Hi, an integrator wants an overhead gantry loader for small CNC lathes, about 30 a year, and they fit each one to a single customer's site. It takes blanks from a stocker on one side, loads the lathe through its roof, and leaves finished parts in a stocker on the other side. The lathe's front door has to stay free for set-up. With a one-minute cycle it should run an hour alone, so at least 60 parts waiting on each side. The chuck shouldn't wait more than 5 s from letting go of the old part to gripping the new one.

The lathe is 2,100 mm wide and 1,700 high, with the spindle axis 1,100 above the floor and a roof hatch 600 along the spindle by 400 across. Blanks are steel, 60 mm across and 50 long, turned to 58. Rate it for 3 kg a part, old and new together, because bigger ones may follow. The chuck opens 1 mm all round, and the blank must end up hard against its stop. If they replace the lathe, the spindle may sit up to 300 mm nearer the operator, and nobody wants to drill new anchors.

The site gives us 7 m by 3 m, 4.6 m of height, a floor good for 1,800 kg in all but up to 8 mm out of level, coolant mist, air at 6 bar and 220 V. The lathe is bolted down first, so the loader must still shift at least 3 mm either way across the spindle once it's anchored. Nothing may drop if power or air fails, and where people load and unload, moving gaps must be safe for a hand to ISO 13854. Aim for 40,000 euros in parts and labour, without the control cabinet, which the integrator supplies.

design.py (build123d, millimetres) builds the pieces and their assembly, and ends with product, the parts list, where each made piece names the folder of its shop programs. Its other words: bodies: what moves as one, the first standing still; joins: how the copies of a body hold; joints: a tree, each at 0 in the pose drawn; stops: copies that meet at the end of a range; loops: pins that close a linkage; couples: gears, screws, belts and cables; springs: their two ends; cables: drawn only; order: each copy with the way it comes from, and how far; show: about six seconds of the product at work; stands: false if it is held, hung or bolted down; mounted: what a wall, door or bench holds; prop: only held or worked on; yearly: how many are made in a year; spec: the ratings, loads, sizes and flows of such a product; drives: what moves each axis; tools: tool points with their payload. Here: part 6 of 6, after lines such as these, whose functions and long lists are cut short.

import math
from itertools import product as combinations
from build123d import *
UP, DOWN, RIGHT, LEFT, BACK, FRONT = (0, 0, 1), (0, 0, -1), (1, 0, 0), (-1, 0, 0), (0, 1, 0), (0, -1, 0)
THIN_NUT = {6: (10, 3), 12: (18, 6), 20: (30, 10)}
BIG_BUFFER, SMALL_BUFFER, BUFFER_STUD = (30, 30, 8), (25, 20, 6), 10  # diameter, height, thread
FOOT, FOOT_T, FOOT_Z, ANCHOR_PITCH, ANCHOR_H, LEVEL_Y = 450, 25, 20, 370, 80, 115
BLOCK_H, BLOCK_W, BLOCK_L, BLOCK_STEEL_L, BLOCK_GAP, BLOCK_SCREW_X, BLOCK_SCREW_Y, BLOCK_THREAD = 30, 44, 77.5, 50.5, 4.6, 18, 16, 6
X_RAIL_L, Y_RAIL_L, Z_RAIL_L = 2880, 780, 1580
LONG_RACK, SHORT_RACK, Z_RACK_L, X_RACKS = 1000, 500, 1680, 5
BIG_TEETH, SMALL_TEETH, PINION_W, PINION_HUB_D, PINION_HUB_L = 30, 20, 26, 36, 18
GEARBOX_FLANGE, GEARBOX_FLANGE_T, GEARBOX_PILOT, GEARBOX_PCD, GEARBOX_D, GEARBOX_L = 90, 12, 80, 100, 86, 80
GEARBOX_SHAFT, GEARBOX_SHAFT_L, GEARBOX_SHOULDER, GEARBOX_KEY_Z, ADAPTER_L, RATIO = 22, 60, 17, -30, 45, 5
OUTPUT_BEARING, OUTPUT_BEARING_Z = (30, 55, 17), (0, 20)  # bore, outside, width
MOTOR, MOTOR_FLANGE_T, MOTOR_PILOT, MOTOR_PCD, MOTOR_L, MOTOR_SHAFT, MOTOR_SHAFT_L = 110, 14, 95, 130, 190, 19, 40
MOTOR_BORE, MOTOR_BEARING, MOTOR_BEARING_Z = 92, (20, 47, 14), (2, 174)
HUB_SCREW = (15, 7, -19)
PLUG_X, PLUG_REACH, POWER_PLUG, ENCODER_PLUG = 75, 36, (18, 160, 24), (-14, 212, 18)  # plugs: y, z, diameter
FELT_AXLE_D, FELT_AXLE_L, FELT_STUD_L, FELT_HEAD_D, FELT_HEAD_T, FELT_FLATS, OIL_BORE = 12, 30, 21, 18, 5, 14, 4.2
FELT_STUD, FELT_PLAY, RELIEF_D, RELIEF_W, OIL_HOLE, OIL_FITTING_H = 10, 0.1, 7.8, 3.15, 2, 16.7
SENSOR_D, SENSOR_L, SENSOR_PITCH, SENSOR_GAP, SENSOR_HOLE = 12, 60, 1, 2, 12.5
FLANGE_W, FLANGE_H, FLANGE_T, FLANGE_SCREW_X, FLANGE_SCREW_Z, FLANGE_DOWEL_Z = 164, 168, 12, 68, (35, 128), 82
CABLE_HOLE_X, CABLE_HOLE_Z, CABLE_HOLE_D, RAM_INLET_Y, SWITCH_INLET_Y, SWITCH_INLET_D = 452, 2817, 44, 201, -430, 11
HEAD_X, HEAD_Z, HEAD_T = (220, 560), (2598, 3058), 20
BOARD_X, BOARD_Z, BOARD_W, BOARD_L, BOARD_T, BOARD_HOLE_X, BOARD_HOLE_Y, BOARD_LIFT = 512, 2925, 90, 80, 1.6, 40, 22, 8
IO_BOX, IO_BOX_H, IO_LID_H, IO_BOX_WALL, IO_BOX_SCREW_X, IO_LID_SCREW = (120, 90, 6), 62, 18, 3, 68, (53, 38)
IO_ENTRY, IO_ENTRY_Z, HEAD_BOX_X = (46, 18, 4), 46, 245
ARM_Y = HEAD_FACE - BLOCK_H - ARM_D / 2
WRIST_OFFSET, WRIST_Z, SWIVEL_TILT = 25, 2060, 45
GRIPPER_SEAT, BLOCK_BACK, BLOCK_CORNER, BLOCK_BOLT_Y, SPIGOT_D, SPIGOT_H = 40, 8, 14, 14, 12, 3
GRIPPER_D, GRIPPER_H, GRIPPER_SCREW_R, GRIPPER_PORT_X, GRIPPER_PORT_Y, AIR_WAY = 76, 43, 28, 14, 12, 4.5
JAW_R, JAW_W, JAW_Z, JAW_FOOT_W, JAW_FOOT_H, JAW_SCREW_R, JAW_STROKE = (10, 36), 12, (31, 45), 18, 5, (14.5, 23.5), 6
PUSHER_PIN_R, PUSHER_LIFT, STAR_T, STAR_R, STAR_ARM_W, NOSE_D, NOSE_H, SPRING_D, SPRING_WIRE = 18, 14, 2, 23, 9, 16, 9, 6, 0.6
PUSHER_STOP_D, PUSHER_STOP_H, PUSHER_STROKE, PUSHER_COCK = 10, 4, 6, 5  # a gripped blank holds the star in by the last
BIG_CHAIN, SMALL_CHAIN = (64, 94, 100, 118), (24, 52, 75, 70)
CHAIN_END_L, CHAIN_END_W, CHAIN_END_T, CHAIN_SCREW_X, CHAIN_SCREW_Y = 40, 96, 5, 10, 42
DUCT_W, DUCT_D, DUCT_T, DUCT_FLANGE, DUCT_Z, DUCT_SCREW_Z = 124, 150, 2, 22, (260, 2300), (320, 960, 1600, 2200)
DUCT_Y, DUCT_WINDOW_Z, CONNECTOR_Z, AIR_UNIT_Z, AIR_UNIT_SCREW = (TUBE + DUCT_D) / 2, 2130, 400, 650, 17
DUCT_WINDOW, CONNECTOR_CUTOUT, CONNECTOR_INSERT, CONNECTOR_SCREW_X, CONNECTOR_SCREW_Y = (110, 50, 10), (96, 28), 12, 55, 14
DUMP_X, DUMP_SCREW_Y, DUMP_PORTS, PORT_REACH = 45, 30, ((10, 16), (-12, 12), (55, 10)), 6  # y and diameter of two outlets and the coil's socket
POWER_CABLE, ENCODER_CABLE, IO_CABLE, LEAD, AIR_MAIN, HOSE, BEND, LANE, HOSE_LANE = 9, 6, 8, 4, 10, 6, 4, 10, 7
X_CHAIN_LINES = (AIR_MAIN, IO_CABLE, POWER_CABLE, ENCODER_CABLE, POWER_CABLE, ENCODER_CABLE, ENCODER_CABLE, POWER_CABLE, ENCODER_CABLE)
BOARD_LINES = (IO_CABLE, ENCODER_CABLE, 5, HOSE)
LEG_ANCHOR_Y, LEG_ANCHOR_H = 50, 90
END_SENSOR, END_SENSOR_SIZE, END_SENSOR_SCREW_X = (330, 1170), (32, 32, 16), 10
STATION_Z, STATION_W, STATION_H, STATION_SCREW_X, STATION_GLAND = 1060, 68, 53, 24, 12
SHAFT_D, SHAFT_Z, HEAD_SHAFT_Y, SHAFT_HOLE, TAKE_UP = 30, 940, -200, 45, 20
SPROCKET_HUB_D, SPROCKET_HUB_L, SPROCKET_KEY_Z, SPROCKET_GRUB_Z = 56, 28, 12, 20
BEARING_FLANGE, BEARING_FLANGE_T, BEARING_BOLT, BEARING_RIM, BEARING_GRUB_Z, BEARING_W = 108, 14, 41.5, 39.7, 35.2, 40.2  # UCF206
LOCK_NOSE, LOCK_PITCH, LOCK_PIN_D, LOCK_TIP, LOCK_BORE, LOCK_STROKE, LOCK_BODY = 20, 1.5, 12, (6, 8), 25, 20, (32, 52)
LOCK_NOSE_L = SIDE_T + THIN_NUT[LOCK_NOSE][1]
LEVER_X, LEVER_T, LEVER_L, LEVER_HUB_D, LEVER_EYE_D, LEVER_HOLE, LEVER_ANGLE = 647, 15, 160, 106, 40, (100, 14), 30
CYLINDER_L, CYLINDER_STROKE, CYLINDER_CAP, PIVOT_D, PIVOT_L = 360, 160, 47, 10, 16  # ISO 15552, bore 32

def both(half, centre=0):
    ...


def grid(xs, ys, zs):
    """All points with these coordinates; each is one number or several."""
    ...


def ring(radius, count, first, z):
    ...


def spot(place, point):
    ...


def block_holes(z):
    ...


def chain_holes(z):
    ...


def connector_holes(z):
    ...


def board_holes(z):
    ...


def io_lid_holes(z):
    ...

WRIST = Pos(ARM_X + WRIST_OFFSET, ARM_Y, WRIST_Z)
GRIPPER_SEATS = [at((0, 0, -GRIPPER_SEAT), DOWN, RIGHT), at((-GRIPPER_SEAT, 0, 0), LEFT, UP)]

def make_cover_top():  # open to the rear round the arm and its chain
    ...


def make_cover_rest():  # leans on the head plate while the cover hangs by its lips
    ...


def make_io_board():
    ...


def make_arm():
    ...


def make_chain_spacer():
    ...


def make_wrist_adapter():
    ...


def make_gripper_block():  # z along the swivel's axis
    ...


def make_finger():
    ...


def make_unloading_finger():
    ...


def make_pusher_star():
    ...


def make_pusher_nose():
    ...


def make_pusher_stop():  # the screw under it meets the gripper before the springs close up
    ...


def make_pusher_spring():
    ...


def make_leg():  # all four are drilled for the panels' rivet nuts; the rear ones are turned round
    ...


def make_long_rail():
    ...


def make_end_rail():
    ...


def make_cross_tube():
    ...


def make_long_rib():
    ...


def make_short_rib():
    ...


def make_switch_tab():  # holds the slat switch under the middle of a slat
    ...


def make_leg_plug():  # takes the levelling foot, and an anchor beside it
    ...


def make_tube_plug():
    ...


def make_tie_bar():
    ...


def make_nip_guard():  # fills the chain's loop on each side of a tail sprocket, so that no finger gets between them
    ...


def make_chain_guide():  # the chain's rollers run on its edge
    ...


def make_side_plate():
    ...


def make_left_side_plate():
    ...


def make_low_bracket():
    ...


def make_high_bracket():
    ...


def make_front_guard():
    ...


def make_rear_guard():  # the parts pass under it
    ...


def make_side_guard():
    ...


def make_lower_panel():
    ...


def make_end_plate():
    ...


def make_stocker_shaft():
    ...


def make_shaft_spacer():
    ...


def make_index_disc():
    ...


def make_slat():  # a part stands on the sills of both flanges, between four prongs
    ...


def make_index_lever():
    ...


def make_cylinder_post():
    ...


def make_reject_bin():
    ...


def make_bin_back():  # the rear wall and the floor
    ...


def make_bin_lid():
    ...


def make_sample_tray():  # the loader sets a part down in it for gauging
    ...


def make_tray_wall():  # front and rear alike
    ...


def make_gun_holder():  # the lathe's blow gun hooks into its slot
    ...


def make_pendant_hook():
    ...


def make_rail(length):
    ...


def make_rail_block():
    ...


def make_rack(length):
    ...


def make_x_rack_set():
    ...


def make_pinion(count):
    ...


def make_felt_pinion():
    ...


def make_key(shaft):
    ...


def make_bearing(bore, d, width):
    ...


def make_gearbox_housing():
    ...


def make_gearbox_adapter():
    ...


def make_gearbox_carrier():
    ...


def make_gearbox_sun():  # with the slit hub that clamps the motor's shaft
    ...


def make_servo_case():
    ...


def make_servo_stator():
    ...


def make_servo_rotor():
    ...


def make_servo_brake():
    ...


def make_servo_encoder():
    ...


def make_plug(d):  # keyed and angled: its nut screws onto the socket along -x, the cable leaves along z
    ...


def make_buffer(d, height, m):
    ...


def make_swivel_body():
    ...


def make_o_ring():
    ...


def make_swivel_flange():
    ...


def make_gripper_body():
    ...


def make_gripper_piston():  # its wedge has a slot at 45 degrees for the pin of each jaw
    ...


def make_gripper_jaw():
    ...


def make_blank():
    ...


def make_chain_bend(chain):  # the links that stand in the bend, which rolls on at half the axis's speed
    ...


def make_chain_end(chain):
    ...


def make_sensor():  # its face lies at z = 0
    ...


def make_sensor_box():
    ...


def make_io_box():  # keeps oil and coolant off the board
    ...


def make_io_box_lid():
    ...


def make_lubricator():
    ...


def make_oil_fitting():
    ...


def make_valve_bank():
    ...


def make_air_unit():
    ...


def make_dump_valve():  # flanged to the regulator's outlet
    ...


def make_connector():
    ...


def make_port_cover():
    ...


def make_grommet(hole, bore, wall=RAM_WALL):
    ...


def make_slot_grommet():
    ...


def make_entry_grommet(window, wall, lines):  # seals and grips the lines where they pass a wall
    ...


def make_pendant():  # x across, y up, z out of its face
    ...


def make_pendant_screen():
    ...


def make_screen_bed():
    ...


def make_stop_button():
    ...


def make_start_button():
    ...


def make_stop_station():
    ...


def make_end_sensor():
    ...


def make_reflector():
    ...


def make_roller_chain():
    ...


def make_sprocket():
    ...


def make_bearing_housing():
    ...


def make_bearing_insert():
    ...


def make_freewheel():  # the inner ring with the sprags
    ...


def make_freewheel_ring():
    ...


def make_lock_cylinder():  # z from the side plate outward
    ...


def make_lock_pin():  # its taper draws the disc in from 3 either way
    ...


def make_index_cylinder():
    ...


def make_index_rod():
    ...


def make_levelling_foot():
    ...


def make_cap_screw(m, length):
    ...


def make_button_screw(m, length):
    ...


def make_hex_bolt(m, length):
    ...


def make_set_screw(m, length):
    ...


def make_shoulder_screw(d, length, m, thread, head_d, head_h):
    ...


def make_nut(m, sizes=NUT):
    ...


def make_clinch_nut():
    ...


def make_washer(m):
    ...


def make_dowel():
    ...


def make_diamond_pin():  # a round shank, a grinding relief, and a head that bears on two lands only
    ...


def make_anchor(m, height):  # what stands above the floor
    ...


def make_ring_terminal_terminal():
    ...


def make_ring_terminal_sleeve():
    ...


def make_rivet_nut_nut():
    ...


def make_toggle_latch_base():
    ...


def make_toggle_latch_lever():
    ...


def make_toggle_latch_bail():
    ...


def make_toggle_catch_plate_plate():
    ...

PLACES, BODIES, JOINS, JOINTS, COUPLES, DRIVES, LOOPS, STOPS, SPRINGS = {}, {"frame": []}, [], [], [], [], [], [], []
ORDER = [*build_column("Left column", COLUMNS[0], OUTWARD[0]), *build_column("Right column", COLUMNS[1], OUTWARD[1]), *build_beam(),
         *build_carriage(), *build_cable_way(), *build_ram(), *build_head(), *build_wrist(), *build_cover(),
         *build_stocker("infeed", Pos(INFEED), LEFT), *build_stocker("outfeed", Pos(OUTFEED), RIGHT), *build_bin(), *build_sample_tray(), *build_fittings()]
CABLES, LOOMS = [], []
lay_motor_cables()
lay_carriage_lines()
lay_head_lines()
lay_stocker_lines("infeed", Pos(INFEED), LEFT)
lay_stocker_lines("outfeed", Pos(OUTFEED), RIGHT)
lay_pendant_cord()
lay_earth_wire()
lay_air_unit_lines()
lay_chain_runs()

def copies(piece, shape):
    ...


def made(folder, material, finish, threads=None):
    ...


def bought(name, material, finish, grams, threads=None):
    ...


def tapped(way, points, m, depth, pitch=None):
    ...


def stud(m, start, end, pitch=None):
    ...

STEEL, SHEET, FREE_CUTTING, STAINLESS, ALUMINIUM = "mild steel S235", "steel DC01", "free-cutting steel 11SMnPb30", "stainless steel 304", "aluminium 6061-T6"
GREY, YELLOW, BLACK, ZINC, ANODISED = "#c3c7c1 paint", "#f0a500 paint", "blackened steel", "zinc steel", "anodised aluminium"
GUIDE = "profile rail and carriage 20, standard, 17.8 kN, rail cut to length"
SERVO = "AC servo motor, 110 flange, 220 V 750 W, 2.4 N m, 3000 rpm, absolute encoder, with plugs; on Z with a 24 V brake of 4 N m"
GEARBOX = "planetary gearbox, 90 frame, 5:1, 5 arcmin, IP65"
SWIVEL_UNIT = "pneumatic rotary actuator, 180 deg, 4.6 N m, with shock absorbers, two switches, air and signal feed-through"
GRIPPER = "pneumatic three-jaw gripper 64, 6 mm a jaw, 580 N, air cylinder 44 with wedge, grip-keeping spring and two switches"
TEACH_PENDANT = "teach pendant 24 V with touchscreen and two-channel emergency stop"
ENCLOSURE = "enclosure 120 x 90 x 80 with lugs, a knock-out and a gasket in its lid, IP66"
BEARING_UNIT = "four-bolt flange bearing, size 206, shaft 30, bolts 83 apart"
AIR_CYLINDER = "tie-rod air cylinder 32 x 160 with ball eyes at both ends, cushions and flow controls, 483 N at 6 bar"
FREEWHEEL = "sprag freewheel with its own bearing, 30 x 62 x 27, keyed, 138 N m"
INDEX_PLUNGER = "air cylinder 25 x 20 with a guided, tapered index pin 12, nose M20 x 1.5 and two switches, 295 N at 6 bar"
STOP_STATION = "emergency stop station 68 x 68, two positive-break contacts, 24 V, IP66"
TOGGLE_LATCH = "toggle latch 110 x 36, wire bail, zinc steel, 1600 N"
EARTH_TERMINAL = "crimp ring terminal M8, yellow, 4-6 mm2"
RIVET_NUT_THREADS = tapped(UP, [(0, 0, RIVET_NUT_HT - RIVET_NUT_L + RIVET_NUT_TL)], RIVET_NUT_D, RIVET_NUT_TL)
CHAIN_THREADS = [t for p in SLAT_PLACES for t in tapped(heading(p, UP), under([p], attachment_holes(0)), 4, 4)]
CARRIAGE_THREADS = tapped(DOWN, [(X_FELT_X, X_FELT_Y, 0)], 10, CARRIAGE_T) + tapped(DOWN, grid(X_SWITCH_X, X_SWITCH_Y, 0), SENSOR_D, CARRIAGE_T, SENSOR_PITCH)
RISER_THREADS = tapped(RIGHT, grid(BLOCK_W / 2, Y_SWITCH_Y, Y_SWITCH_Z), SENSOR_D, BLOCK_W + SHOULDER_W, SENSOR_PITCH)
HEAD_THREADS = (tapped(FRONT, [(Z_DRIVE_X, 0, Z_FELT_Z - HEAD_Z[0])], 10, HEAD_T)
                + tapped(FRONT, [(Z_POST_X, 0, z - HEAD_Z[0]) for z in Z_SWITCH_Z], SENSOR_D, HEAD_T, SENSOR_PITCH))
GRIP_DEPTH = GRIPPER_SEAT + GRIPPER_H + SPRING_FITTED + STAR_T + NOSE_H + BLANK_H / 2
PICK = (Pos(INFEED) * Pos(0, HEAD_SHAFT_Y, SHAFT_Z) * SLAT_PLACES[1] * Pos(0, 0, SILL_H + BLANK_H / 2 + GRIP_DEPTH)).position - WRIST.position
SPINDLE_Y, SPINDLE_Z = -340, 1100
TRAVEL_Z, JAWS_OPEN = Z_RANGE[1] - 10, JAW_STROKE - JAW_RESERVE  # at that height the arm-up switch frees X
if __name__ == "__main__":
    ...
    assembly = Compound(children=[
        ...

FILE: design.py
        *copies("Cover top", make_cover_top()),  # Cover top
        *copies("Cover rest", make_cover_rest()),  # Cover rest
        *copies("IO board", make_io_board()),  # IO board
        *copies("Arm", make_arm()),  # Arm
        *copies("Chain spacer", make_chain_spacer()),  # Chain spacer
        *copies("Wrist adapter", make_wrist_adapter()),  # Wrist adapter
        *copies("Gripper block", make_gripper_block()),  # Gripper block
        *copies("Finger", make_finger()),  # Finger
        *copies("Unloading finger", make_unloading_finger()),  # Unloading finger
        *copies("Pusher star", make_pusher_star()),  # Pusher star
        *copies("Pusher nose", make_pusher_nose()),  # Pusher nose
        *copies("Pusher stop", make_pusher_stop()),  # Pusher stop
        *copies("Pusher spring", make_pusher_spring()),  # Pusher spring
        *copies("Leg", make_leg()),  # Leg
        *copies("Leg plug", make_leg_plug()),  # Leg plug
        *copies("Tube plug", make_tube_plug()),  # Tube plug
        *copies("Long rail", make_long_rail()),  # Long rail
        *copies("End rail", make_end_rail()),  # End rail
        *copies("Cross tube", make_cross_tube()),  # Cross tube
        *copies("Tie bar", make_tie_bar()),  # Tie bar
        *copies("Long rib", make_long_rib()),  # Long rib
        *copies("Short rib", make_short_rib()),  # Short rib
        *copies("Switch tab", make_switch_tab()),  # Switch tab
        *copies("Chain guide", make_chain_guide()),  # Chain guide
        *copies("Nip guard", make_nip_guard()),  # Nip guard
        *copies("Side plate", make_side_plate()),  # Side plate
        *copies("Left side plate", make_left_side_plate()),  # Left side plate
        *copies("Low bracket", make_low_bracket()),  # Low bracket
        *copies("High bracket", make_high_bracket()),  # High bracket
        *copies("Front guard", make_front_guard()),  # Front guard
        *copies("Rear guard", make_rear_guard()),  # Rear guard
        *copies("Side guard", make_side_guard()),  # Side guard
        *copies("Lower panel", make_lower_panel()),  # Lower panel
        *copies("End plate", make_end_plate()),  # End plate
        *copies("Stocker shaft", make_stocker_shaft()),  # Stocker shaft
        *copies("Shaft spacer", make_shaft_spacer()),  # Shaft spacer
        *copies("Index disc", make_index_disc()),  # Index disc
        *copies("Slat", make_slat()),  # Slat
        *copies("Index lever", make_index_lever()),  # Index lever
        *copies("Cylinder post", make_cylinder_post()),  # Cylinder post
        *copies("Reject bin", make_reject_bin()),  # Reject bin
        *copies("Bin back", make_bin_back()),  # Bin back
        *copies("Bin lid", make_bin_lid()),  # Bin lid
        *copies("Sample tray", make_sample_tray()),  # Sample tray
        *copies("Tray wall", make_tray_wall()),  # Tray wall
        *copies("Gun holder", make_gun_holder()),  # Gun holder

        *copies("Pendant hook", make_pendant_hook()),  # Pendant hook
        *copies("X rail", make_rail(X_RAIL_L)),  # X rail
        *copies("Y rail", make_rail(Y_RAIL_L)),  # Y rail
        *copies("Z rail", make_rail(Z_RAIL_L)),  # Z rail
        *copies("Rail block", make_rail_block()),  # Rail block
        *copies("X rack set", make_x_rack_set()),  # X rack set
        *copies("Y rack", make_rack(SHORT_RACK)),  # Y rack
        *copies("Z rack", make_rack(Z_RACK_L)),  # Z rack
        *copies("Large pinion", make_pinion(BIG_TEETH)),  # Large pinion
        *copies("Small pinion", make_pinion(SMALL_TEETH)),  # Small pinion
        *copies("Felt pinion", make_felt_pinion()),  # Felt pinion
        *copies("Gearbox housing", make_gearbox_housing()),  # Gearbox housing
        *copies("Gearbox adapter", make_gearbox_adapter()),  # Gearbox adapter
        *copies("Gearbox bearing", make_bearing(*OUTPUT_BEARING)),  # Gearbox bearing
        *copies("Gearbox carrier", make_gearbox_carrier()),  # Gearbox carrier
        *copies("Gearbox sun", make_gearbox_sun()),  # Gearbox sun
        *copies("Servo case", make_servo_case()),  # Servo case
        *copies("Servo stator", make_servo_stator()),  # Servo stator
        *copies("Servo rotor", make_servo_rotor()),  # Servo rotor
        *copies("Servo bearing", make_bearing(*MOTOR_BEARING)),  # Servo bearing
        *copies("Servo brake", make_servo_brake()),  # Servo brake
        *copies("Servo encoder", make_servo_encoder()),  # Servo encoder
        *copies("Power plug", make_plug(POWER_PLUG[2])),  # Power plug
        *copies("Encoder plug", make_plug(ENCODER_PLUG[2])),  # Encoder plug
        *copies("Large buffer", make_buffer(*BIG_BUFFER)),  # Large buffer
        *copies("Small buffer", make_buffer(*SMALL_BUFFER)),  # Small buffer
        *copies("Swivel body", make_swivel_body()),  # Swivel body
        *copies("Swivel flange", make_swivel_flange()),  # Swivel flange
        *copies("Gripper body", make_gripper_body()),  # Gripper body
        *copies("Gripper piston", make_gripper_piston()),  # Gripper piston
        *copies("Gripper jaw", make_gripper_jaw()),  # Gripper jaw
        *copies("Blank", make_blank()),  # Blank
        *copies("Large chain bend", make_chain_bend(BIG_CHAIN)),  # Large chain bend
        *copies("Large chain end", make_chain_end(BIG_CHAIN)),  # Large chain end
        *copies("Small chain bend", make_chain_bend(SMALL_CHAIN)),  # Small chain bend
        *copies("Small chain end", make_chain_end(SMALL_CHAIN)),  # Small chain end
        *copies("Proximity switch", make_sensor()),  # Proximity switch
        *copies("Part sensor", make_sensor()),  # Part sensor
        *copies("Reflector", make_reflector()),  # Reflector
        *copies("End sensor", make_end_sensor()),  # End sensor
        *copies("Sensor box", make_sensor_box()),  # Sensor box
        *copies("IO box", make_io_box()),  # IO box
        *copies("IO box lid", make_io_box_lid()),  # IO box lid
        *copies("Lubricator", make_lubricator()),  # Lubricator
        *copies("Valve bank", make_valve_bank()),  # Valve bank
        *copies("Air unit", make_air_unit()),  # Air unit
        *copies("Dump valve", make_dump_valve()),  # Dump valve
        *copies("Connector", make_connector()),  # Connector
        *copies("Port cover", make_port_cover()),  # Port cover
        *copies("Entry grommet", make_entry_grommet(DUCT_WINDOW, DUCT_T, X_CHAIN_LINES)),  # Entry grommet
        *copies("IO grommet", make_entry_grommet(IO_ENTRY, IO_BOX_WALL, BOARD_LINES)),  # IO grommet
        *copies("Large grommet", make_grommet(CABLE_HOLE_D, CABLE_HOLE_D - 6)),  # Large grommet
        *copies("Small grommet", make_grommet(SWITCH_INLET_D, ENCODER_CABLE + 1)),  # Small grommet
        *copies("Head grommet", make_grommet(CABLE_HOLE_D, CABLE_HOLE_D - 6, HEAD_T + FLANGE_T)),  # Head grommet
        *copies("Slot grommet", make_slot_grommet()),  # Slot grommet
        *copies("Oil fitting", make_oil_fitting()),  # Oil fitting
        *copies("Earth lug", make_ring_terminal_terminal()),  # Earth lug
        *copies("Earth sleeve", make_ring_terminal_sleeve()),  # Earth sleeve
        *copies("O-ring", make_o_ring()),  # O-ring
        *copies("Clinch nut", make_clinch_nut()),  # Clinch nut
        *copies("Rivet nut", make_rivet_nut_nut()),  # Rivet nut
        *copies("Latch base", make_toggle_latch_base()),  # Latch base
        *copies("Latch lever", make_toggle_latch_lever()),  # Latch lever
        *copies("Latch bail", make_toggle_latch_bail()),  # Latch bail
        *copies("Catch plate", make_toggle_catch_plate_plate()),  # Catch plate
        *copies("Pendant", make_pendant()),  # Pendant
        *copies("Pendant screen", make_pendant_screen()),  # Pendant screen
        *copies("Screen bed", make_screen_bed()),  # Screen bed
        *copies("Stop button", make_stop_button()),  # Stop button
        *copies("Start button", make_start_button()),  # Start button
        *copies("Stop station", make_stop_station()),  # Stop station
        *copies("Station button", make_stop_button()),  # Station button
        *copies("Roller chain", make_roller_chain()),  # Roller chain
        *copies("Sprocket", make_sprocket()),  # Sprocket
        *copies("Bearing housing", make_bearing_housing()),  # Bearing housing
        *copies("Bearing insert", make_bearing_insert()),  # Bearing insert
        *copies("Freewheel", make_freewheel()),  # Freewheel
        *copies("Freewheel ring", make_freewheel_ring()),  # Freewheel ring
        *copies("Index cylinder", make_index_cylinder()),  # Index cylinder
        *copies("Index rod", make_index_rod()),  # Index rod
        *copies("Lock cylinder", make_lock_cylinder()),  # Lock cylinder
        *copies("Lock pin", make_lock_pin()),  # Lock pin
        *copies("Levelling foot", make_levelling_foot()),  # Levelling foot
        *copies("Stocker anchor", make_anchor(12, LEG_ANCHOR_H)),  # Stocker anchor
        *copies("Column anchor", make_anchor(20, ANCHOR_H)),  # Column anchor
        *copies("Key", make_key(GEARBOX_SHAFT)),  # Key
        *copies("Shaft key", make_key(SHAFT_D)),  # Shaft key
        *copies("Shoulder screw 4x16", make_shoulder_screw(4, PUSHER_LIFT + STAR_T, 3, 7, 7, 3)),  # Shoulder screw 4x16
        *copies("Shoulder screw 10x16", make_shoulder_screw(PIVOT_D, PIVOT_L, 8, 13, 16, 7)),  # Shoulder screw 10x16
        *copies("Dowel", make_dowel()),  # Dowel
        *copies("Diamond pin", make_diamond_pin()),  # Diamond pin
        *copies("Cap screw M3x6", make_cap_screw(3, 6)),  # Cap screw M3x6
        *copies("Cap screw M4x12", make_cap_screw(4, 12)),  # Cap screw M4x12
        *copies("Cap screw M5x16", make_cap_screw(5, 16)),  # Cap screw M5x16
        *copies("Cap screw M5x20", make_cap_screw(5, 20)),  # Cap screw M5x20
        *copies("Cap screw M5x25", make_cap_screw(5, 25)),  # Cap screw M5x25
        *copies("Cap screw M5x35", make_cap_screw(5, 35)),  # Cap screw M5x35
        *copies("Cap screw M6x16", make_cap_screw(6, 16)),  # Cap screw M6x16
        *copies("Cap screw M6x25", make_cap_screw(6, 25)),  # Cap screw M6x25
        *copies("Cap screw M6x30", make_cap_screw(6, 30)),  # Cap screw M6x30
        *copies("Cap screw M6x50", make_cap_screw(6, 50)),  # Cap screw M6x50
        *copies("Cap screw M6x80", make_cap_screw(6, 80)),  # Cap screw M6x80
        *copies("Cap screw M8x12", make_cap_screw(8, 12)),  # Cap screw M8x12
        *copies("Cap screw M8x16", make_cap_screw(8, 16)),  # Cap screw M8x16
        *copies("Cap screw M8x20", make_cap_screw(8, 20)),  # Cap screw M8x20
        *copies("Cap screw M8x25", make_cap_screw(8, 25)),  # Cap screw M8x25
        *copies("Cap screw M8x30", make_cap_screw(8, 30)),  # Cap screw M8x30
        *copies("Cap screw M8x40", make_cap_screw(8, 40)),  # Cap screw M8x40
        *copies("Cap screw M10x20", make_cap_screw(10, 20)),  # Cap screw M10x20
        *copies("Cap screw M10x25", make_cap_screw(10, 25)),  # Cap screw M10x25
        *copies("Cap screw M12x35", make_cap_screw(12, 35)),  # Cap screw M12x35
        *copies("Button screw M4x6", make_button_screw(4, 6)),  # Button screw M4x6
        *copies("Button screw M4x8", make_button_screw(4, 8)),  # Button screw M4x8
        *copies("Button screw M5x8", make_button_screw(5, 8)),  # Button screw M5x8
        *copies("Button screw M5x10", make_button_screw(5, 10)),  # Button screw M5x10
        *copies("Button screw M5x12", make_button_screw(5, 12)),  # Button screw M5x12
        *copies("Button screw M6x10", make_button_screw(6, 10)),  # Button screw M6x10
        *copies("Button screw M6x12", make_button_screw(6, 12)),  # Button screw M6x12
        *copies("Button screw M6x16", make_button_screw(6, 16)),  # Button screw M6x16
        *copies("Hexagon bolt M6x35", make_hex_bolt(6, 35)),  # Hexagon bolt M6x35
        *copies("Hexagon bolt M10x30", make_hex_bolt(10, 30)),  # Hexagon bolt M10x30
        *copies("Hexagon bolt M16x100", make_hex_bolt(16, 100)),  # Hexagon bolt M16x100
        *copies("Hexagon bolt M16x180", make_hex_bolt(16, 180)),  # Hexagon bolt M16x180
        *copies("Hexagon bolt M20x60", make_hex_bolt(20, 60)),  # Hexagon bolt M20x60
        *copies("Set screw M6x6", make_set_screw(6, 6)),  # Set screw M6x6
        *copies("Set screw M8x8", make_set_screw(8, 8)),  # Set screw M8x8
        *copies("Nut M5", make_nut(5)),  # Nut M5
        *copies("Nut M6", make_nut(6)),  # Nut M6
        *copies("Nut M10", make_nut(10)),  # Nut M10
        *copies("Nut M12", make_nut(12)),  # Nut M12
        *copies("Nut M16", make_nut(16)),  # Nut M16
        *copies("Nut M20", make_nut(20)),  # Nut M20
        *copies("Thin nut M6", make_nut(6, THIN_NUT)),  # Thin nut M6
        *copies("Thin nut M12x1", make_nut(12, THIN_NUT)),  # Thin nut M12x1
        *copies("Thin nut M20x1.5", make_nut(20, THIN_NUT)),  # Thin nut M20x1.5
        *copies("Washer M8", make_washer(8)),  # Washer M8
        *copies("Washer M10", make_washer(10)),  # Washer M10
        *copies("Washer M12", make_washer(12)),  # Washer M12
        *copies("Washer M16", make_washer(16)),  # Washer M16
        *copies("Washer M20", make_washer(20)),  # Washer M20
    ])

product = {
    "name": "Overhead gantry lathe loader",
    "yearly": 30,
    "pieces": {
        "Beam tube": made("beam_tube", STEEL, GREY),
        "Front seat": made("front_seat", STEEL, GREY),
        "Front end seat": made("front_end_seat", STEEL, GREY),
        "Rear seat": made("rear_seat", STEEL, GREY),
        "Rear end seat": made("rear_end_seat", STEEL, GREY),
        "End cap": made("end_cap", STEEL, GREY),
        "End stop": made("end_stop", STEEL, GREY),
        "Limit dog": made("limit_dog", SHEET, ZINC),
        "Beam pad": made("beam_pad", STEEL, GREY),
        "Left column": made("left_column", STEEL, GREY),
        "Right column": made("right_column", STEEL, GREY),
        "Nut plate": made("nut_plate", STEEL, GREY),
        "Column head": made("column_head", STEEL, GREY),
        "Head gusset": made("head_gusset", STEEL, GREY),
        "Push lug": made("push_lug", STEEL, GREY),
        "Foot plate": made("foot_plate", STEEL, GREY),
        "Foot gusset": made("foot_gusset", STEEL, GREY),
        "Levelling pad": made("levelling_pad", STEEL, BLACK),
        "Bolt sleeve": made("bolt_sleeve", STEEL, BLACK),
        "Brace tube": made("brace_tube", STEEL, GREY),
        "Brace plate": made("brace_plate", STEEL, GREY),
        "Chain tray": made("chain_tray", SHEET, GREY),
        "Tray arm": made("tray_arm", STEEL, GREY),
        "Cable duct": made("cable_duct", SHEET, GREY),
        "Duct lid": made("duct_lid", SHEET, GREY),
        "Carriage plate": made("carriage_plate", ALUMINIUM, ANODISED, CARRIAGE_THREADS),
        "Block bracket": made("block_bracket", ALUMINIUM, ANODISED),
        "Block riser": made("block_riser", ALUMINIUM, ANODISED, RISER_THREADS),
        "Drive stand": made("drive_stand", ALUMINIUM, ANODISED),
        "Drive plate": made("drive_plate", STEEL, BLACK),
        "Jack block": made("jack_block", STEEL, BLACK),
        "End washer": made("end_washer", STEEL, BLACK),
        "Felt axle": made("felt_axle", FREE_CUTTING, BLACK, stud(FELT_STUD, -RELIEF_W, -FELT_STUD_L)),
        "Stop post": made("stop_post", STEEL, BLACK),
        "Stop lug": made("stop_lug", STEEL, BLACK),
        "X chain shelf": made("x_chain_shelf", STEEL, ZINC),
        "Ram tube": made("ram_tube", STEEL, GREY),
        "Ram base": made("ram_base", STEEL, GREY),
        "Ram flange": made("ram_flange", STEEL, GREY),
        "Ram cap": made("ram_cap", STEEL, GREY),
        "Y chain shelf": made("y_chain_shelf", STEEL, ZINC),
        "Head plate": made("head_plate", ALUMINIUM, ANODISED, HEAD_THREADS),
        "Cover": made("cover", SHEET, YELLOW),
        "Cover top": made("cover_top", SHEET, YELLOW),
        "Cover rest": made("cover_rest", SHEET, YELLOW),
        "IO board": made("io_board", "FR4", "green plastic"),
        "Arm": made("arm", "aluminium 6063-T6", ANODISED),
        "Chain spacer": made("chain_spacer", ALUMINIUM, ANODISED),
        "Wrist adapter": made("wrist_adapter", ALUMINIUM, ANODISED),
        "Gripper block": made("gripper_block", ALUMINIUM, ANODISED),
        "Finger": made("finger", "alloy steel 42CrMo4", BLACK),
        "Unloading finger": made("unloading_finger", "alloy steel 42CrMo4", BLACK),
        "Pusher star": made("pusher_star", STAINLESS, "stainless steel"),
        "Pusher nose": made("pusher_nose", STAINLESS, "stainless steel"),
        "Pusher stop": made("pusher_stop", STAINLESS, "stainless steel"),
        "Pusher spring": made("pusher_spring", STAINLESS, "stainless steel"),
        "Leg": made("leg", STEEL, GREY),
        "Leg plug": made("leg_plug", STEEL, GREY),
        "Tube plug": made("tube_plug", STEEL, GREY),
        "Long rail": made("long_rail", STEEL, GREY),
        "End rail": made("end_rail", STEEL, GREY),
        "Cross tube": made("cross_tube", STEEL, GREY),
        "Tie bar": made("tie_bar", STEEL, ZINC),
        "Long rib": made("long_rib", STEEL, GREY),
        "Short rib": made("short_rib", STEEL, GREY),
        "Switch tab": made("switch_tab", STEEL, GREY),
        "Chain guide": made("chain_guide", STEEL, GREY),
        "Nip guard": made("nip_guard", SHEET, GREY),
        "Side plate": made("side_plate", STEEL, GREY),
        "Left side plate": made("left_side_plate", STEEL, GREY),
        "Low bracket": made("low_bracket", SHEET, ZINC),
        "High bracket": made("high_bracket", SHEET, ZINC),
        "Front guard": made("front_guard", SHEET, GREY),
        "Rear guard": made("rear_guard", SHEET, GREY),
        "Side guard": made("side_guard", SHEET, GREY),
        "Lower panel": made("lower_panel", SHEET, GREY),
        "End plate": made("end_plate", SHEET, GREY),
        "Stocker shaft": made("stocker_shaft", "steel C45", "bright steel"),
        "Shaft spacer": made("shaft_spacer", STEEL, BLACK),
        "Index disc": made("index_disc", "steel C45", BLACK),
        "Slat": made("slat", STEEL, "#e6e2d8 paint"),
        "Index lever": made("index_lever", STEEL, ZINC),
        "Cylinder post": made("cylinder_post", FREE_CUTTING, ZINC),
        "Reject bin": made("reject_bin", SHEET, YELLOW),
        "Bin back": made("bin_back", SHEET, YELLOW),
        "Bin lid": made("bin_lid", SHEET, YELLOW),
        "Sample tray": made("sample_tray", SHEET, GREY),
        "Tray wall": made("tray_wall", SHEET, GREY),
        "Gun holder": made("gun_holder", ALUMINIUM, ANODISED),
        "Pendant hook": made("pendant_hook", STEEL, ZINC),
        "X rail": bought(GUIDE, "bearing steel", "#6f7275 steel", 6360),
        "Y rail": bought(GUIDE, "bearing steel", "ground steel", 1720),
        "Z rail": bought(GUIDE, "bearing steel", "ground steel", 3490),
        "Rail block": bought(GUIDE, "bearing steel", "ground steel", 300, tapped(UP, block_holes(BLOCK_H), 5, BLOCK_THREAD)),
        "X rack set": bought("matched set of helical racks, module 2, 24 x 24, five of 1000 and one of 500, quality 7", "steel C45", "ground steel", 22500),
        "Y rack": bought("helical rack module 2, 24 x 24 x 500, quality 7", "steel C45", "ground steel", 2050),
        "Z rack": bought("helical rack module 2, 24 x 24, cut to 1680, quality 7", "steel C45", "ground steel", 6850),
        "Large pinion": bought("helical pinion module 2, 30 teeth, hardened and ground", "steel 16MnCr5", "ground steel", 660),
        "Small pinion": bought("helical pinion module 2, 20 teeth, hardened and ground", "steel 16MnCr5", "ground steel", 290),
        "Felt pinion": bought("felt oiling pinion module 2, 20 teeth, with bush", "felt", "#d8d0b8 plastic", 15),
        "Gearbox housing": bought(GEARBOX, "steel", "bright steel", 1800, tapped(DOWN, ring(GEARBOX_PCD / 2, 4, 45, 0), 6, GEARBOX_FLANGE_T)),
        "Gearbox adapter": bought(GEARBOX, "aluminium", "black paint", 700, tapped(UP, ring(MOTOR_PCD / 2, 4, 45, ADAPTER_L), 8, 20)),
        "Gearbox bearing": bought(GEARBOX, "bearing steel", "ground steel", 170),
        "Gearbox carrier": bought(GEARBOX, "steel", "ground steel", 950, tapped(DOWN, [(0, 0, -GEARBOX_SHAFT_L)], 8, 16)),
        "Gearbox sun": bought(GEARBOX, "steel", "ground steel", 300, tapped(BACK, [(HUB_SCREW[0], -0.75, HUB_SCREW[2])], 5, 14)),
        "Servo case": bought(SERVO, "aluminium", "black paint", 1400),
        "Servo stator": bought(SERVO, "electrical steel and copper", "copper", 2000),
        "Servo rotor": bought(SERVO, "steel", "ground steel", 1200),
        "Servo bearing": bought(SERVO, "bearing steel", "ground steel", 105),
        "Servo brake": bought(SERVO, "steel", BLACK, 800),
        "Servo encoder": bought(SERVO, "PA6", "black plastic", 180),
        "Power plug": bought(SERVO, "zinc", "black plastic", 70),
        "Encoder plug": bought(SERVO, "zinc", "black plastic", 40),
        "Large buffer": bought("polyurethane buffer 30 x 30 on a steel stud M8", "polyurethane and steel", "black rubber", 40, stud(8, 0, -BUFFER_STUD)),
        "Small buffer": bought("polyurethane buffer 25 x 20 on a steel stud M6", "polyurethane and steel", "black rubber", 20, stud(6, 0, -BUFFER_STUD)),
        "Swivel body": bought(SWIVEL_UNIT, "aluminium", "black paint", 1100),
        "Swivel flange": bought(SWIVEL_UNIT, "steel", BLACK, 400, tapped(DOWN, grid(0, both(BLOCK_BOLT_Y), BLOCK_BACK), 6, 12)),
        "Gripper body": bought(GRIPPER, "aluminium", "black paint", 370, tapped(UP, ring(PUSHER_PIN_R, 3, 60, GRIPPER_H), 3, 9)),
        "Gripper piston": bought(GRIPPER, "steel", "ground steel", 100),
        "Gripper jaw": bought(GRIPPER, "steel", "ground steel", 35, tapped(UP, grid(JAW_SCREW_R, 0, JAW_Z[1]), 4, 8)),
        "Blank": {**bought("sawn blank 60 x 50", "steel", "bright steel", 1110), "prop": True},
        "Large chain bend": bought("energy chain 42 x 94, 64 high, radius 100, 2.2 kg/m, self-supporting over 3 m with 1 kg/m of lines", "PA6", "black plastic", 700),
        "Large chain end": bought("energy chain end bracket 42 x 94, with strain relief", "PA6 with steel inserts", "black plastic", 180, tapped(DOWN, chain_holes(0), 5, CHAIN_END_T)),
        "Small chain bend": bought("energy chain 18 x 52, radius 75", "PA6", "black plastic", 130),
        "Small chain end": bought("energy chain end bracket 18 x 52, with strain relief", "PA6 with steel inserts", "black plastic", 45, tapped(DOWN, chain_holes(0), 5, CHAIN_END_T)),
        "Proximity switch": bought("inductive proximity switch M12, 24 V, 4 mm", "brass", "chrome", 30, stud(SENSOR_D, 0, SENSOR_L, SENSOR_PITCH)),
        "Part sensor": bought("polarised retro-reflective laser sensor M12, class 1, 24 V, 2 m", "brass", "black paint", 30, stud(SENSOR_D, 0, SENSOR_L, SENSOR_PITCH)),
        "Reflector": bought("prism reflector 46 x 20 with two holes", "PMMA", "#d9d5c8 plastic", 6),
        "End sensor": bought("diffuse photoelectric sensor 32 x 32, 24 V, 80 mm", "PBT", "black plastic", 30, tapped(DOWN, grid(both(END_SENSOR_SCREW_X), 0, 0), 4, 8)),
        "Sensor box": bought("sensor junction box 4 x M8, two signals a port, 24 V, IP67", "PBT", "black plastic", 80),
        "IO box": bought(ENCLOSURE, "polyester", "#b9bcbe plastic", 330, tapped(UP, board_holes(BOARD_LIFT), 3, 6) + tapped(UP, io_lid_holes(IO_BOX_H), 4, 10)),
        "IO box lid": bought(ENCLOSURE, "polyester", "#b9bcbe plastic", 110),
        "Lubricator": bought("automatic lubricator 24 V, 125 cm3, two outlets, low-level switch", "PA6", "#d9d5c8 plastic", 450),
        "Valve bank": bought("valve bank, three 5/2 double-solenoid valves, 24 V 1 W, each on a pilot-operated check plate with manual bleed", "aluminium", "aluminium", 1050),
        "Air unit": bought("filter regulator G1/4 with gauge and pressure switch", "aluminium", "#55595c paint", 450, tapped(DOWN, grid(both(AIR_UNIT_SCREW), 0, 0), 5, 10)),
        "Dump valve": bought("3/2 soft-start and dump valve G1/4, 24 V 2 W, vents when off, lockable", "aluminium", "#55595c paint", 420, tapped(DOWN, grid(0, both(DUMP_SCREW_Y), 0), 5, 10)),
        "Connector": bought("keyed modular bulkhead connector, 16 A, with signal and air contacts", "aluminium", "#8a8d90 paint", 220, tapped(DOWN, connector_holes(0), 5, 8)),
        "Port cover": bought("blind cable grommet 50, flange 90", "rubber", "black rubber", 25),
        "Entry grommet": bought("split cable entry grommet 110 x 50, nine ways, with strain relief", "rubber", "black rubber", 100),
        "IO grommet": bought("split cable entry grommet 46 x 18, four ways, with strain relief, IP66", "rubber", "black rubber", 20),
        "Large grommet": bought("open grommet for a hole of 44", "rubber", "black rubber", 4),
        "Small grommet": bought("open grommet for a hole of 11", "rubber", "black rubber", 1),
        "Head grommet": bought("sleeve grommet for a hole of 44, 32 deep", "rubber", "black rubber", 16),
        "Slot grommet": bought("oval grommet for a slot of 80 x 38", "rubber", "black rubber", 6),
        "Oil fitting": bought("push-in fitting M5, 4 mm tube, straight, 10 bar", "brass", "nickel", 8, stud(5, 0, -4)),
        "Earth lug": bought(EARTH_TERMINAL, "copper, tinned", "tin", 2.19),
        "Earth sleeve": bought(EARTH_TERMINAL, "pvc", "yellow plastic", 0.19),
        "O-ring": {"bought": "ORING 7x1.5", "material": "rubber NBR"},
        "Clinch nut": {"bought": "CLINCH M6"},
        "Rivet nut": bought("blind rivet nut M6, reduced head, sheet 0.5-3, steel", ZINC, ZINC, 3.36, RIVET_NUT_THREADS),
        "Latch base": bought(TOGGLE_LATCH, ZINC, ZINC, 31.4),
        "Latch lever": bought(TOGGLE_LATCH, ZINC, ZINC, 44.5),
        "Latch bail": bought(TOGGLE_LATCH, ZINC, ZINC, 14.4),
        "Catch plate": bought("catch plate for toggle latch 110, 36 wide, zinc steel, 2500 N", ZINC, ZINC, 15.3),
        "Pendant": bought(TEACH_PENDANT, "ABS", "#3b3d40 plastic", 1500),
        "Pendant screen": bought(TEACH_PENDANT, "glass", "#77777a plastic", 110),
        "Screen bed": bought(TEACH_PENDANT, "foam", "black rubber", 2),
        "Stop button": bought(TEACH_PENDANT, "PA6", "#c0281e plastic", 40),
        "Start button": bought(TEACH_PENDANT, "PA6", "#3fc870 plastic", 15),
        "Stop station": bought(STOP_STATION, "polyester", "#f0c000 plastic", 150, tapped(DOWN, grid(both(STATION_SCREW_X), 0, 0), 4, 8)),
        "Station button": bought(STOP_STATION, "PA6", "#c0281e plastic", 40),
        "Roller chain": bought("roller chain 08B-1, 336 pitches, tapped K2 attachment at every twelfth", "steel", "grey steel", 3400, CHAIN_THREADS),
        "Sprocket": bought("sprocket 08B-1, 36 teeth, bore 30 with keyway", "steel C45", BLACK, 1200, tapped(BACK, [(0, SPROCKET_HUB_D / 2, SPROCKET_GRUB_Z)], 6, (SPROCKET_HUB_D - SHAFT_D) / 2)),
        "Bearing housing": bought(BEARING_UNIT, "cast iron", "#24503c paint", 930),
        "Bearing insert": bought(BEARING_UNIT, "bearing steel", "bright steel", 170, tapped(BACK, [(0, BEARING_RIM / 2, BEARING_GRUB_Z)], 6, (BEARING_RIM - SHAFT_D) / 2)),
        "Freewheel": bought(FREEWHEEL, "bearing steel", "bright steel", 170),
        "Freewheel ring": bought(FREEWHEEL, "bearing steel", "bright steel", 230),
        "Index cylinder": bought(AIR_CYLINDER, "aluminium", "aluminium", 800),
        "Index rod": bought(AIR_CYLINDER, "stainless steel", "chrome", 380),
        "Lock cylinder": bought(INDEX_PLUNGER, "steel", BLACK, 300, stud(LOCK_NOSE, 0, -LOCK_NOSE_L, LOCK_PITCH)),
        "Lock pin": bought(INDEX_PLUNGER, "hardened steel", "ground steel", 70),
        "Levelling foot": bought("levelling foot M12, base 70", "steel", ZINC, 350, stud(12, 26, 110)),
        "Stocker anchor": bought("bonded floor anchor M12", "steel", ZINC, 80, stud(12, 0, LEG_ANCHOR_H)),
        "Column anchor": bought("bonded floor anchor M20", "steel", ZINC, 200, stud(20, 0, ANCHOR_H)),
        "Key": bought("round-ended shaft key 6 x 6 x 20", "steel C45", "bright steel", 5),
        "Shaft key": bought("round-ended shaft key 8 x 7 x 22", "steel C45", "bright steel", 9),
        "Shoulder screw 4x16": bought("shoulder screw 4 x 16, M3, 12.9", "alloy steel", BLACK, 3, stud(3, 0, -7)),
        "Shoulder screw 10x16": bought("shoulder screw 10 x 16, M8, ISO 7379, 12.9", "alloy steel", BLACK, 24, stud(8, 0, -13)),
        "Dowel": {"bought": "ISO2338 6x20"},
        "Diamond pin": bought("diamond locating pin 6 x 20, shank m6, head g6, hardened and ground", "alloy steel", "bright steel", 3),
        "Cap screw M3x6": {"bought": "ISO4762 M3x6", "finish": BLACK},
        "Cap screw M4x12": {"bought": "ISO4762 M4x12", "finish": BLACK},
        "Cap screw M5x16": {"bought": "ISO4762 M5x16", "finish": BLACK},
        "Cap screw M5x20": {"bought": "ISO4762 M5x20", "finish": BLACK},
        "Cap screw M5x25": {"bought": "ISO4762 M5x25", "finish": BLACK},
        "Cap screw M5x35": {"bought": "ISO4762 M5x35", "finish": BLACK},
        "Cap screw M6x16": {"bought": "ISO4762 M6x16", "finish": BLACK},
        "Cap screw M6x25": {"bought": "ISO4762 M6x25", "finish": BLACK},
        "Cap screw M6x30": {"bought": "ISO4762 M6x30", "finish": BLACK},
        "Cap screw M6x50": {"bought": "ISO4762 M6x50", "finish": BLACK},
        "Cap screw M6x80": {"bought": "ISO4762 M6x80", "finish": BLACK},
        "Cap screw M8x12": {"bought": "ISO4762 M8x12", "finish": BLACK},
        "Cap screw M8x16": {"bought": "ISO4762 M8x16", "finish": BLACK},
        "Cap screw M8x20": {"bought": "ISO4762 M8x20", "finish": BLACK},
        "Cap screw M8x25": {"bought": "ISO4762 M8x25", "finish": BLACK},
        "Cap screw M8x30": {"bought": "ISO4762 M8x30", "finish": BLACK},
        "Cap screw M8x40": {"bought": "ISO4762 M8x40", "finish": BLACK},
        "Cap screw M10x20": {"bought": "ISO4762 M10x20", "finish": BLACK},
        "Cap screw M10x25": {"bought": "ISO4762 M10x25", "finish": BLACK},
        "Cap screw M12x35": {"bought": "ISO4762 M12x35", "finish": BLACK},
        "Button screw M4x6": {"bought": "ISO7380 M4x6", "finish": BLACK},
        "Button screw M4x8": {"bought": "ISO7380 M4x8", "finish": BLACK},
        "Button screw M5x8": {"bought": "ISO7380 M5x8", "finish": BLACK},
        "Button screw M5x10": {"bought": "ISO7380 M5x10", "finish": BLACK},
        "Button screw M5x12": {"bought": "ISO7380 M5x12", "finish": BLACK},
        "Button screw M6x10": {"bought": "ISO7380 M6x10", "finish": BLACK},
        "Button screw M6x12": {"bought": "ISO7380 M6x12", "finish": BLACK},
        "Button screw M6x16": {"bought": "ISO7380 M6x16", "finish": BLACK},
        "Hexagon bolt M6x35": {"bought": "ISO4017 M6x35", "finish": BLACK},
        "Hexagon bolt M10x30": {"bought": "ISO4017 M10x30", "finish": BLACK},
        "Hexagon bolt M16x100": {"bought": "ISO4017 M16x100", "finish": BLACK},
        "Hexagon bolt M16x180": {"bought": "ISO4017 M16x180", "finish": BLACK},
        "Hexagon bolt M20x60": {"bought": "ISO4017 M20x60", "finish": BLACK},
        "Set screw M6x6": {"bought": "ISO4026 M6x6", "finish": BLACK},
        "Set screw M8x8": {"bought": "ISO4026 M8x8", "finish": BLACK},
        "Nut M5": {"bought": "ISO4032 M5", "finish": BLACK},
        "Nut M6": {"bought": "ISO4032 M6", "finish": BLACK},
        "Nut M10": {"bought": "ISO4032 M10", "finish": BLACK},
        "Nut M12": {"bought": "ISO4032 M12", "finish": BLACK},
        "Nut M16": {"bought": "ISO4032 M16", "finish": BLACK},
        "Nut M20": {"bought": "ISO4032 M20", "finish": BLACK},
        "Thin nut M6": {"bought": "ISO4035 M6", "finish": BLACK},
        "Thin nut M12x1": {"bought": "ISO4035 M12x1", "finish": BLACK},
        "Thin nut M20x1.5": {"bought": "ISO4035 M20x1.5", "finish": BLACK},
        "Washer M8": {"bought": "ISO7089 M8", "finish": BLACK},
        "Washer M10": {"bought": "ISO7089 M10", "finish": BLACK},
        "Washer M12": {"bought": "ISO7089 M12", "finish": BLACK},
        "Washer M16": {"bought": "ISO7089 M16", "finish": BLACK},
        "Washer M20": {"bought": "ISO7089 M20", "finish": BLACK},
    },
    "bodies": BODIES,
    "joins": JOINS,
    "joints": sorted(JOINTS, key=lambda joint: list(BODIES).index(joint["on"])),
    # Behind the software limits, switches wired to each drive brake it to 250 mm/s near both ends: 392 before the buffer on X, 55 on Y and Z.
    # A second switch then stops X, Y and the descending Z. The buffers take a run at 250 mm/s and the motor's peak force.
    "stops": STOPS,
    "loops": LOOPS,
    "springs": SPRINGS,
    "couples": COUPLES,
    "drives": DRIVES,
    "tools": [{"on": f"Gripper body-{k}", "at": spot(WRIST * seat, (0, 0, GRIP_DEPTH - GRIPPER_SEAT)), "payload_kg": 3} for k, seat in enumerate(GRIPPER_SEATS, 1)],
    # Supply rails, all from the control cabinet (220 V, 3 kVA) through the connector in the duct:
    #   motor power: three 750 W servo drives, each 3 x 220 V, 4.2 A rated and 12.6 A peak, on 1.5 mm2 cores and 16 A contacts
    #   24 V, 5 A supply: Z brake 0.4 A, valve coils 7 x 0.04 A, dump valve 0.1 A, sensors 0.5 A, lubricator 0.1 A, pendant 0.5 A
    #   5 V, 0.2 A from each drive: its encoder
    #   protective earth: 4 mm2 from the connector to its own screw on the right column, and a core of each power cable to its motor
    #   air at 0.6 MPa through the filter regulator and the dump valve: hose 10 to the valve bank, hoses 6 from there; hose 6 by the connector to the stockers' valves
    # X motor and encoder: X drive; power cable 9 and encoder cable 6 through the X chain
    # Y motor and encoder: Y drive; the same two cables through the X chain
    # Z motor, brake and encoder: Z drive and its brake relay; the same two cables through the X and Y chains, the brake's pair in the power cable
    # Two X switches (one on a dog: slow; both: stop), four Y switches, lubricator: the drives' inputs and the controller; sensor box on the carriage, cable 6 through the X chain
    # Six valve coils: controller's outputs, fused on the IO board; cable 8 through the X and Y chains
    # Two Z slow switches, lower limit and arm-up switch: Z drive's and controller's inputs; sensor box on the head, cable 6 to the IO board
    # Two swivel switches and four jaw switches: controller's inputs; sensor box on the wrist, cable 6 through the arm and the Z chain to the IO board
    # Slat switch, lock switches, light beams and end sensor of each stocker, and the hoses of its two cylinders: controller's inputs and two valves in the cabinet,
    #   by the stocker's connector. The arm enters only with the pin home and a slat over the switch; a part in the last row or in the high beam bars the index
    # Dump valve and pressure switch: safety relay's output and feedback, by the connector in the duct
    # Stop buttons on the pendant and at the loading end of each stocker: two channels in series, by the stockers' connectors to the safety relay, which stops
    #   all three drives, sets the Z brake, opens the contactors and drops the dump valve. That vents the stockers;
    #   check plates under the head's valves keep the air in the swivel and in both grippers, whose springs back it up
    "cables": CABLES,
    "order": ORDER,

    "show": [
        {"move": {"Z": TRAVEL_Z}, "seconds": 0.4},
        {"move": {"infeed lock": LOCK_STROKE, "outfeed lock": LOCK_STROKE}, "seconds": 0.3},
        *({"move": {"infeed index": out * CYLINDER_STROKE, "infeed freewheel": 2 * LEVER_ANGLE * stroke,
                    "outfeed index": out * CYLINDER_STROKE, "outfeed freewheel": 2 * LEVER_ANGLE * (stroke - out)}, "seconds": 1.2}
          for stroke in (1, 2) for out in (1, 0)),
        {"move": {"X": PICK.X, "Y": PICK.Y, "infeed lock": 0, "outfeed lock": 0}, "seconds": 1.5},
        {"move": {"Z": PICK.Z}, "seconds": 1.1},
        {"move": {"loading gripper": JAWS_OPEN}, "seconds": 0.2},
        {"move": {"loading gripper": 0}, "seconds": 0.2},
        {"move": {"Z": TRAVEL_Z}, "seconds": 1.1},
        {"move": {"X": 0, "Y": SPINDLE_Y - ARM_Y, "unloading gripper": JAWS_OPEN}, "seconds": 1.5},
        {"move": {"Z": SPINDLE_Z - WRIST_Z}, "seconds": 1.2},
        {"move": {"X": -100}, "seconds": 0.4},
        {"move": {"unloading gripper": 0}, "seconds": 0.2},
        {"move": {"X": 0}, "seconds": 0.4},
        {"move": {"swivel": 180}, "seconds": 0.6},
        {"move": {"X": -100}, "seconds": 0.4},
        {"move": {"loading gripper": JAWS_OPEN}, "seconds": 0.2},
        {"move": {"pusher": -PUSHER_COCK / 2}, "seconds": 0.2},
        {"move": {"X": 0, "pusher": 0}, "seconds": 0.4},
        {"move": {"Z": 0, "swivel": 0, "loading gripper": 0}, "seconds": 1.1},
    ],
    "stands": False,
    # The anchors are bonded into the floor; the pads lie on it, pressed down by the levelling screws
    "mounted": [name for name in BODIES["frame"] if name.startswith(("Column anchor", "Stocker anchor", "Levelling pad"))],
    "spec": {"grams": 1400000},
}
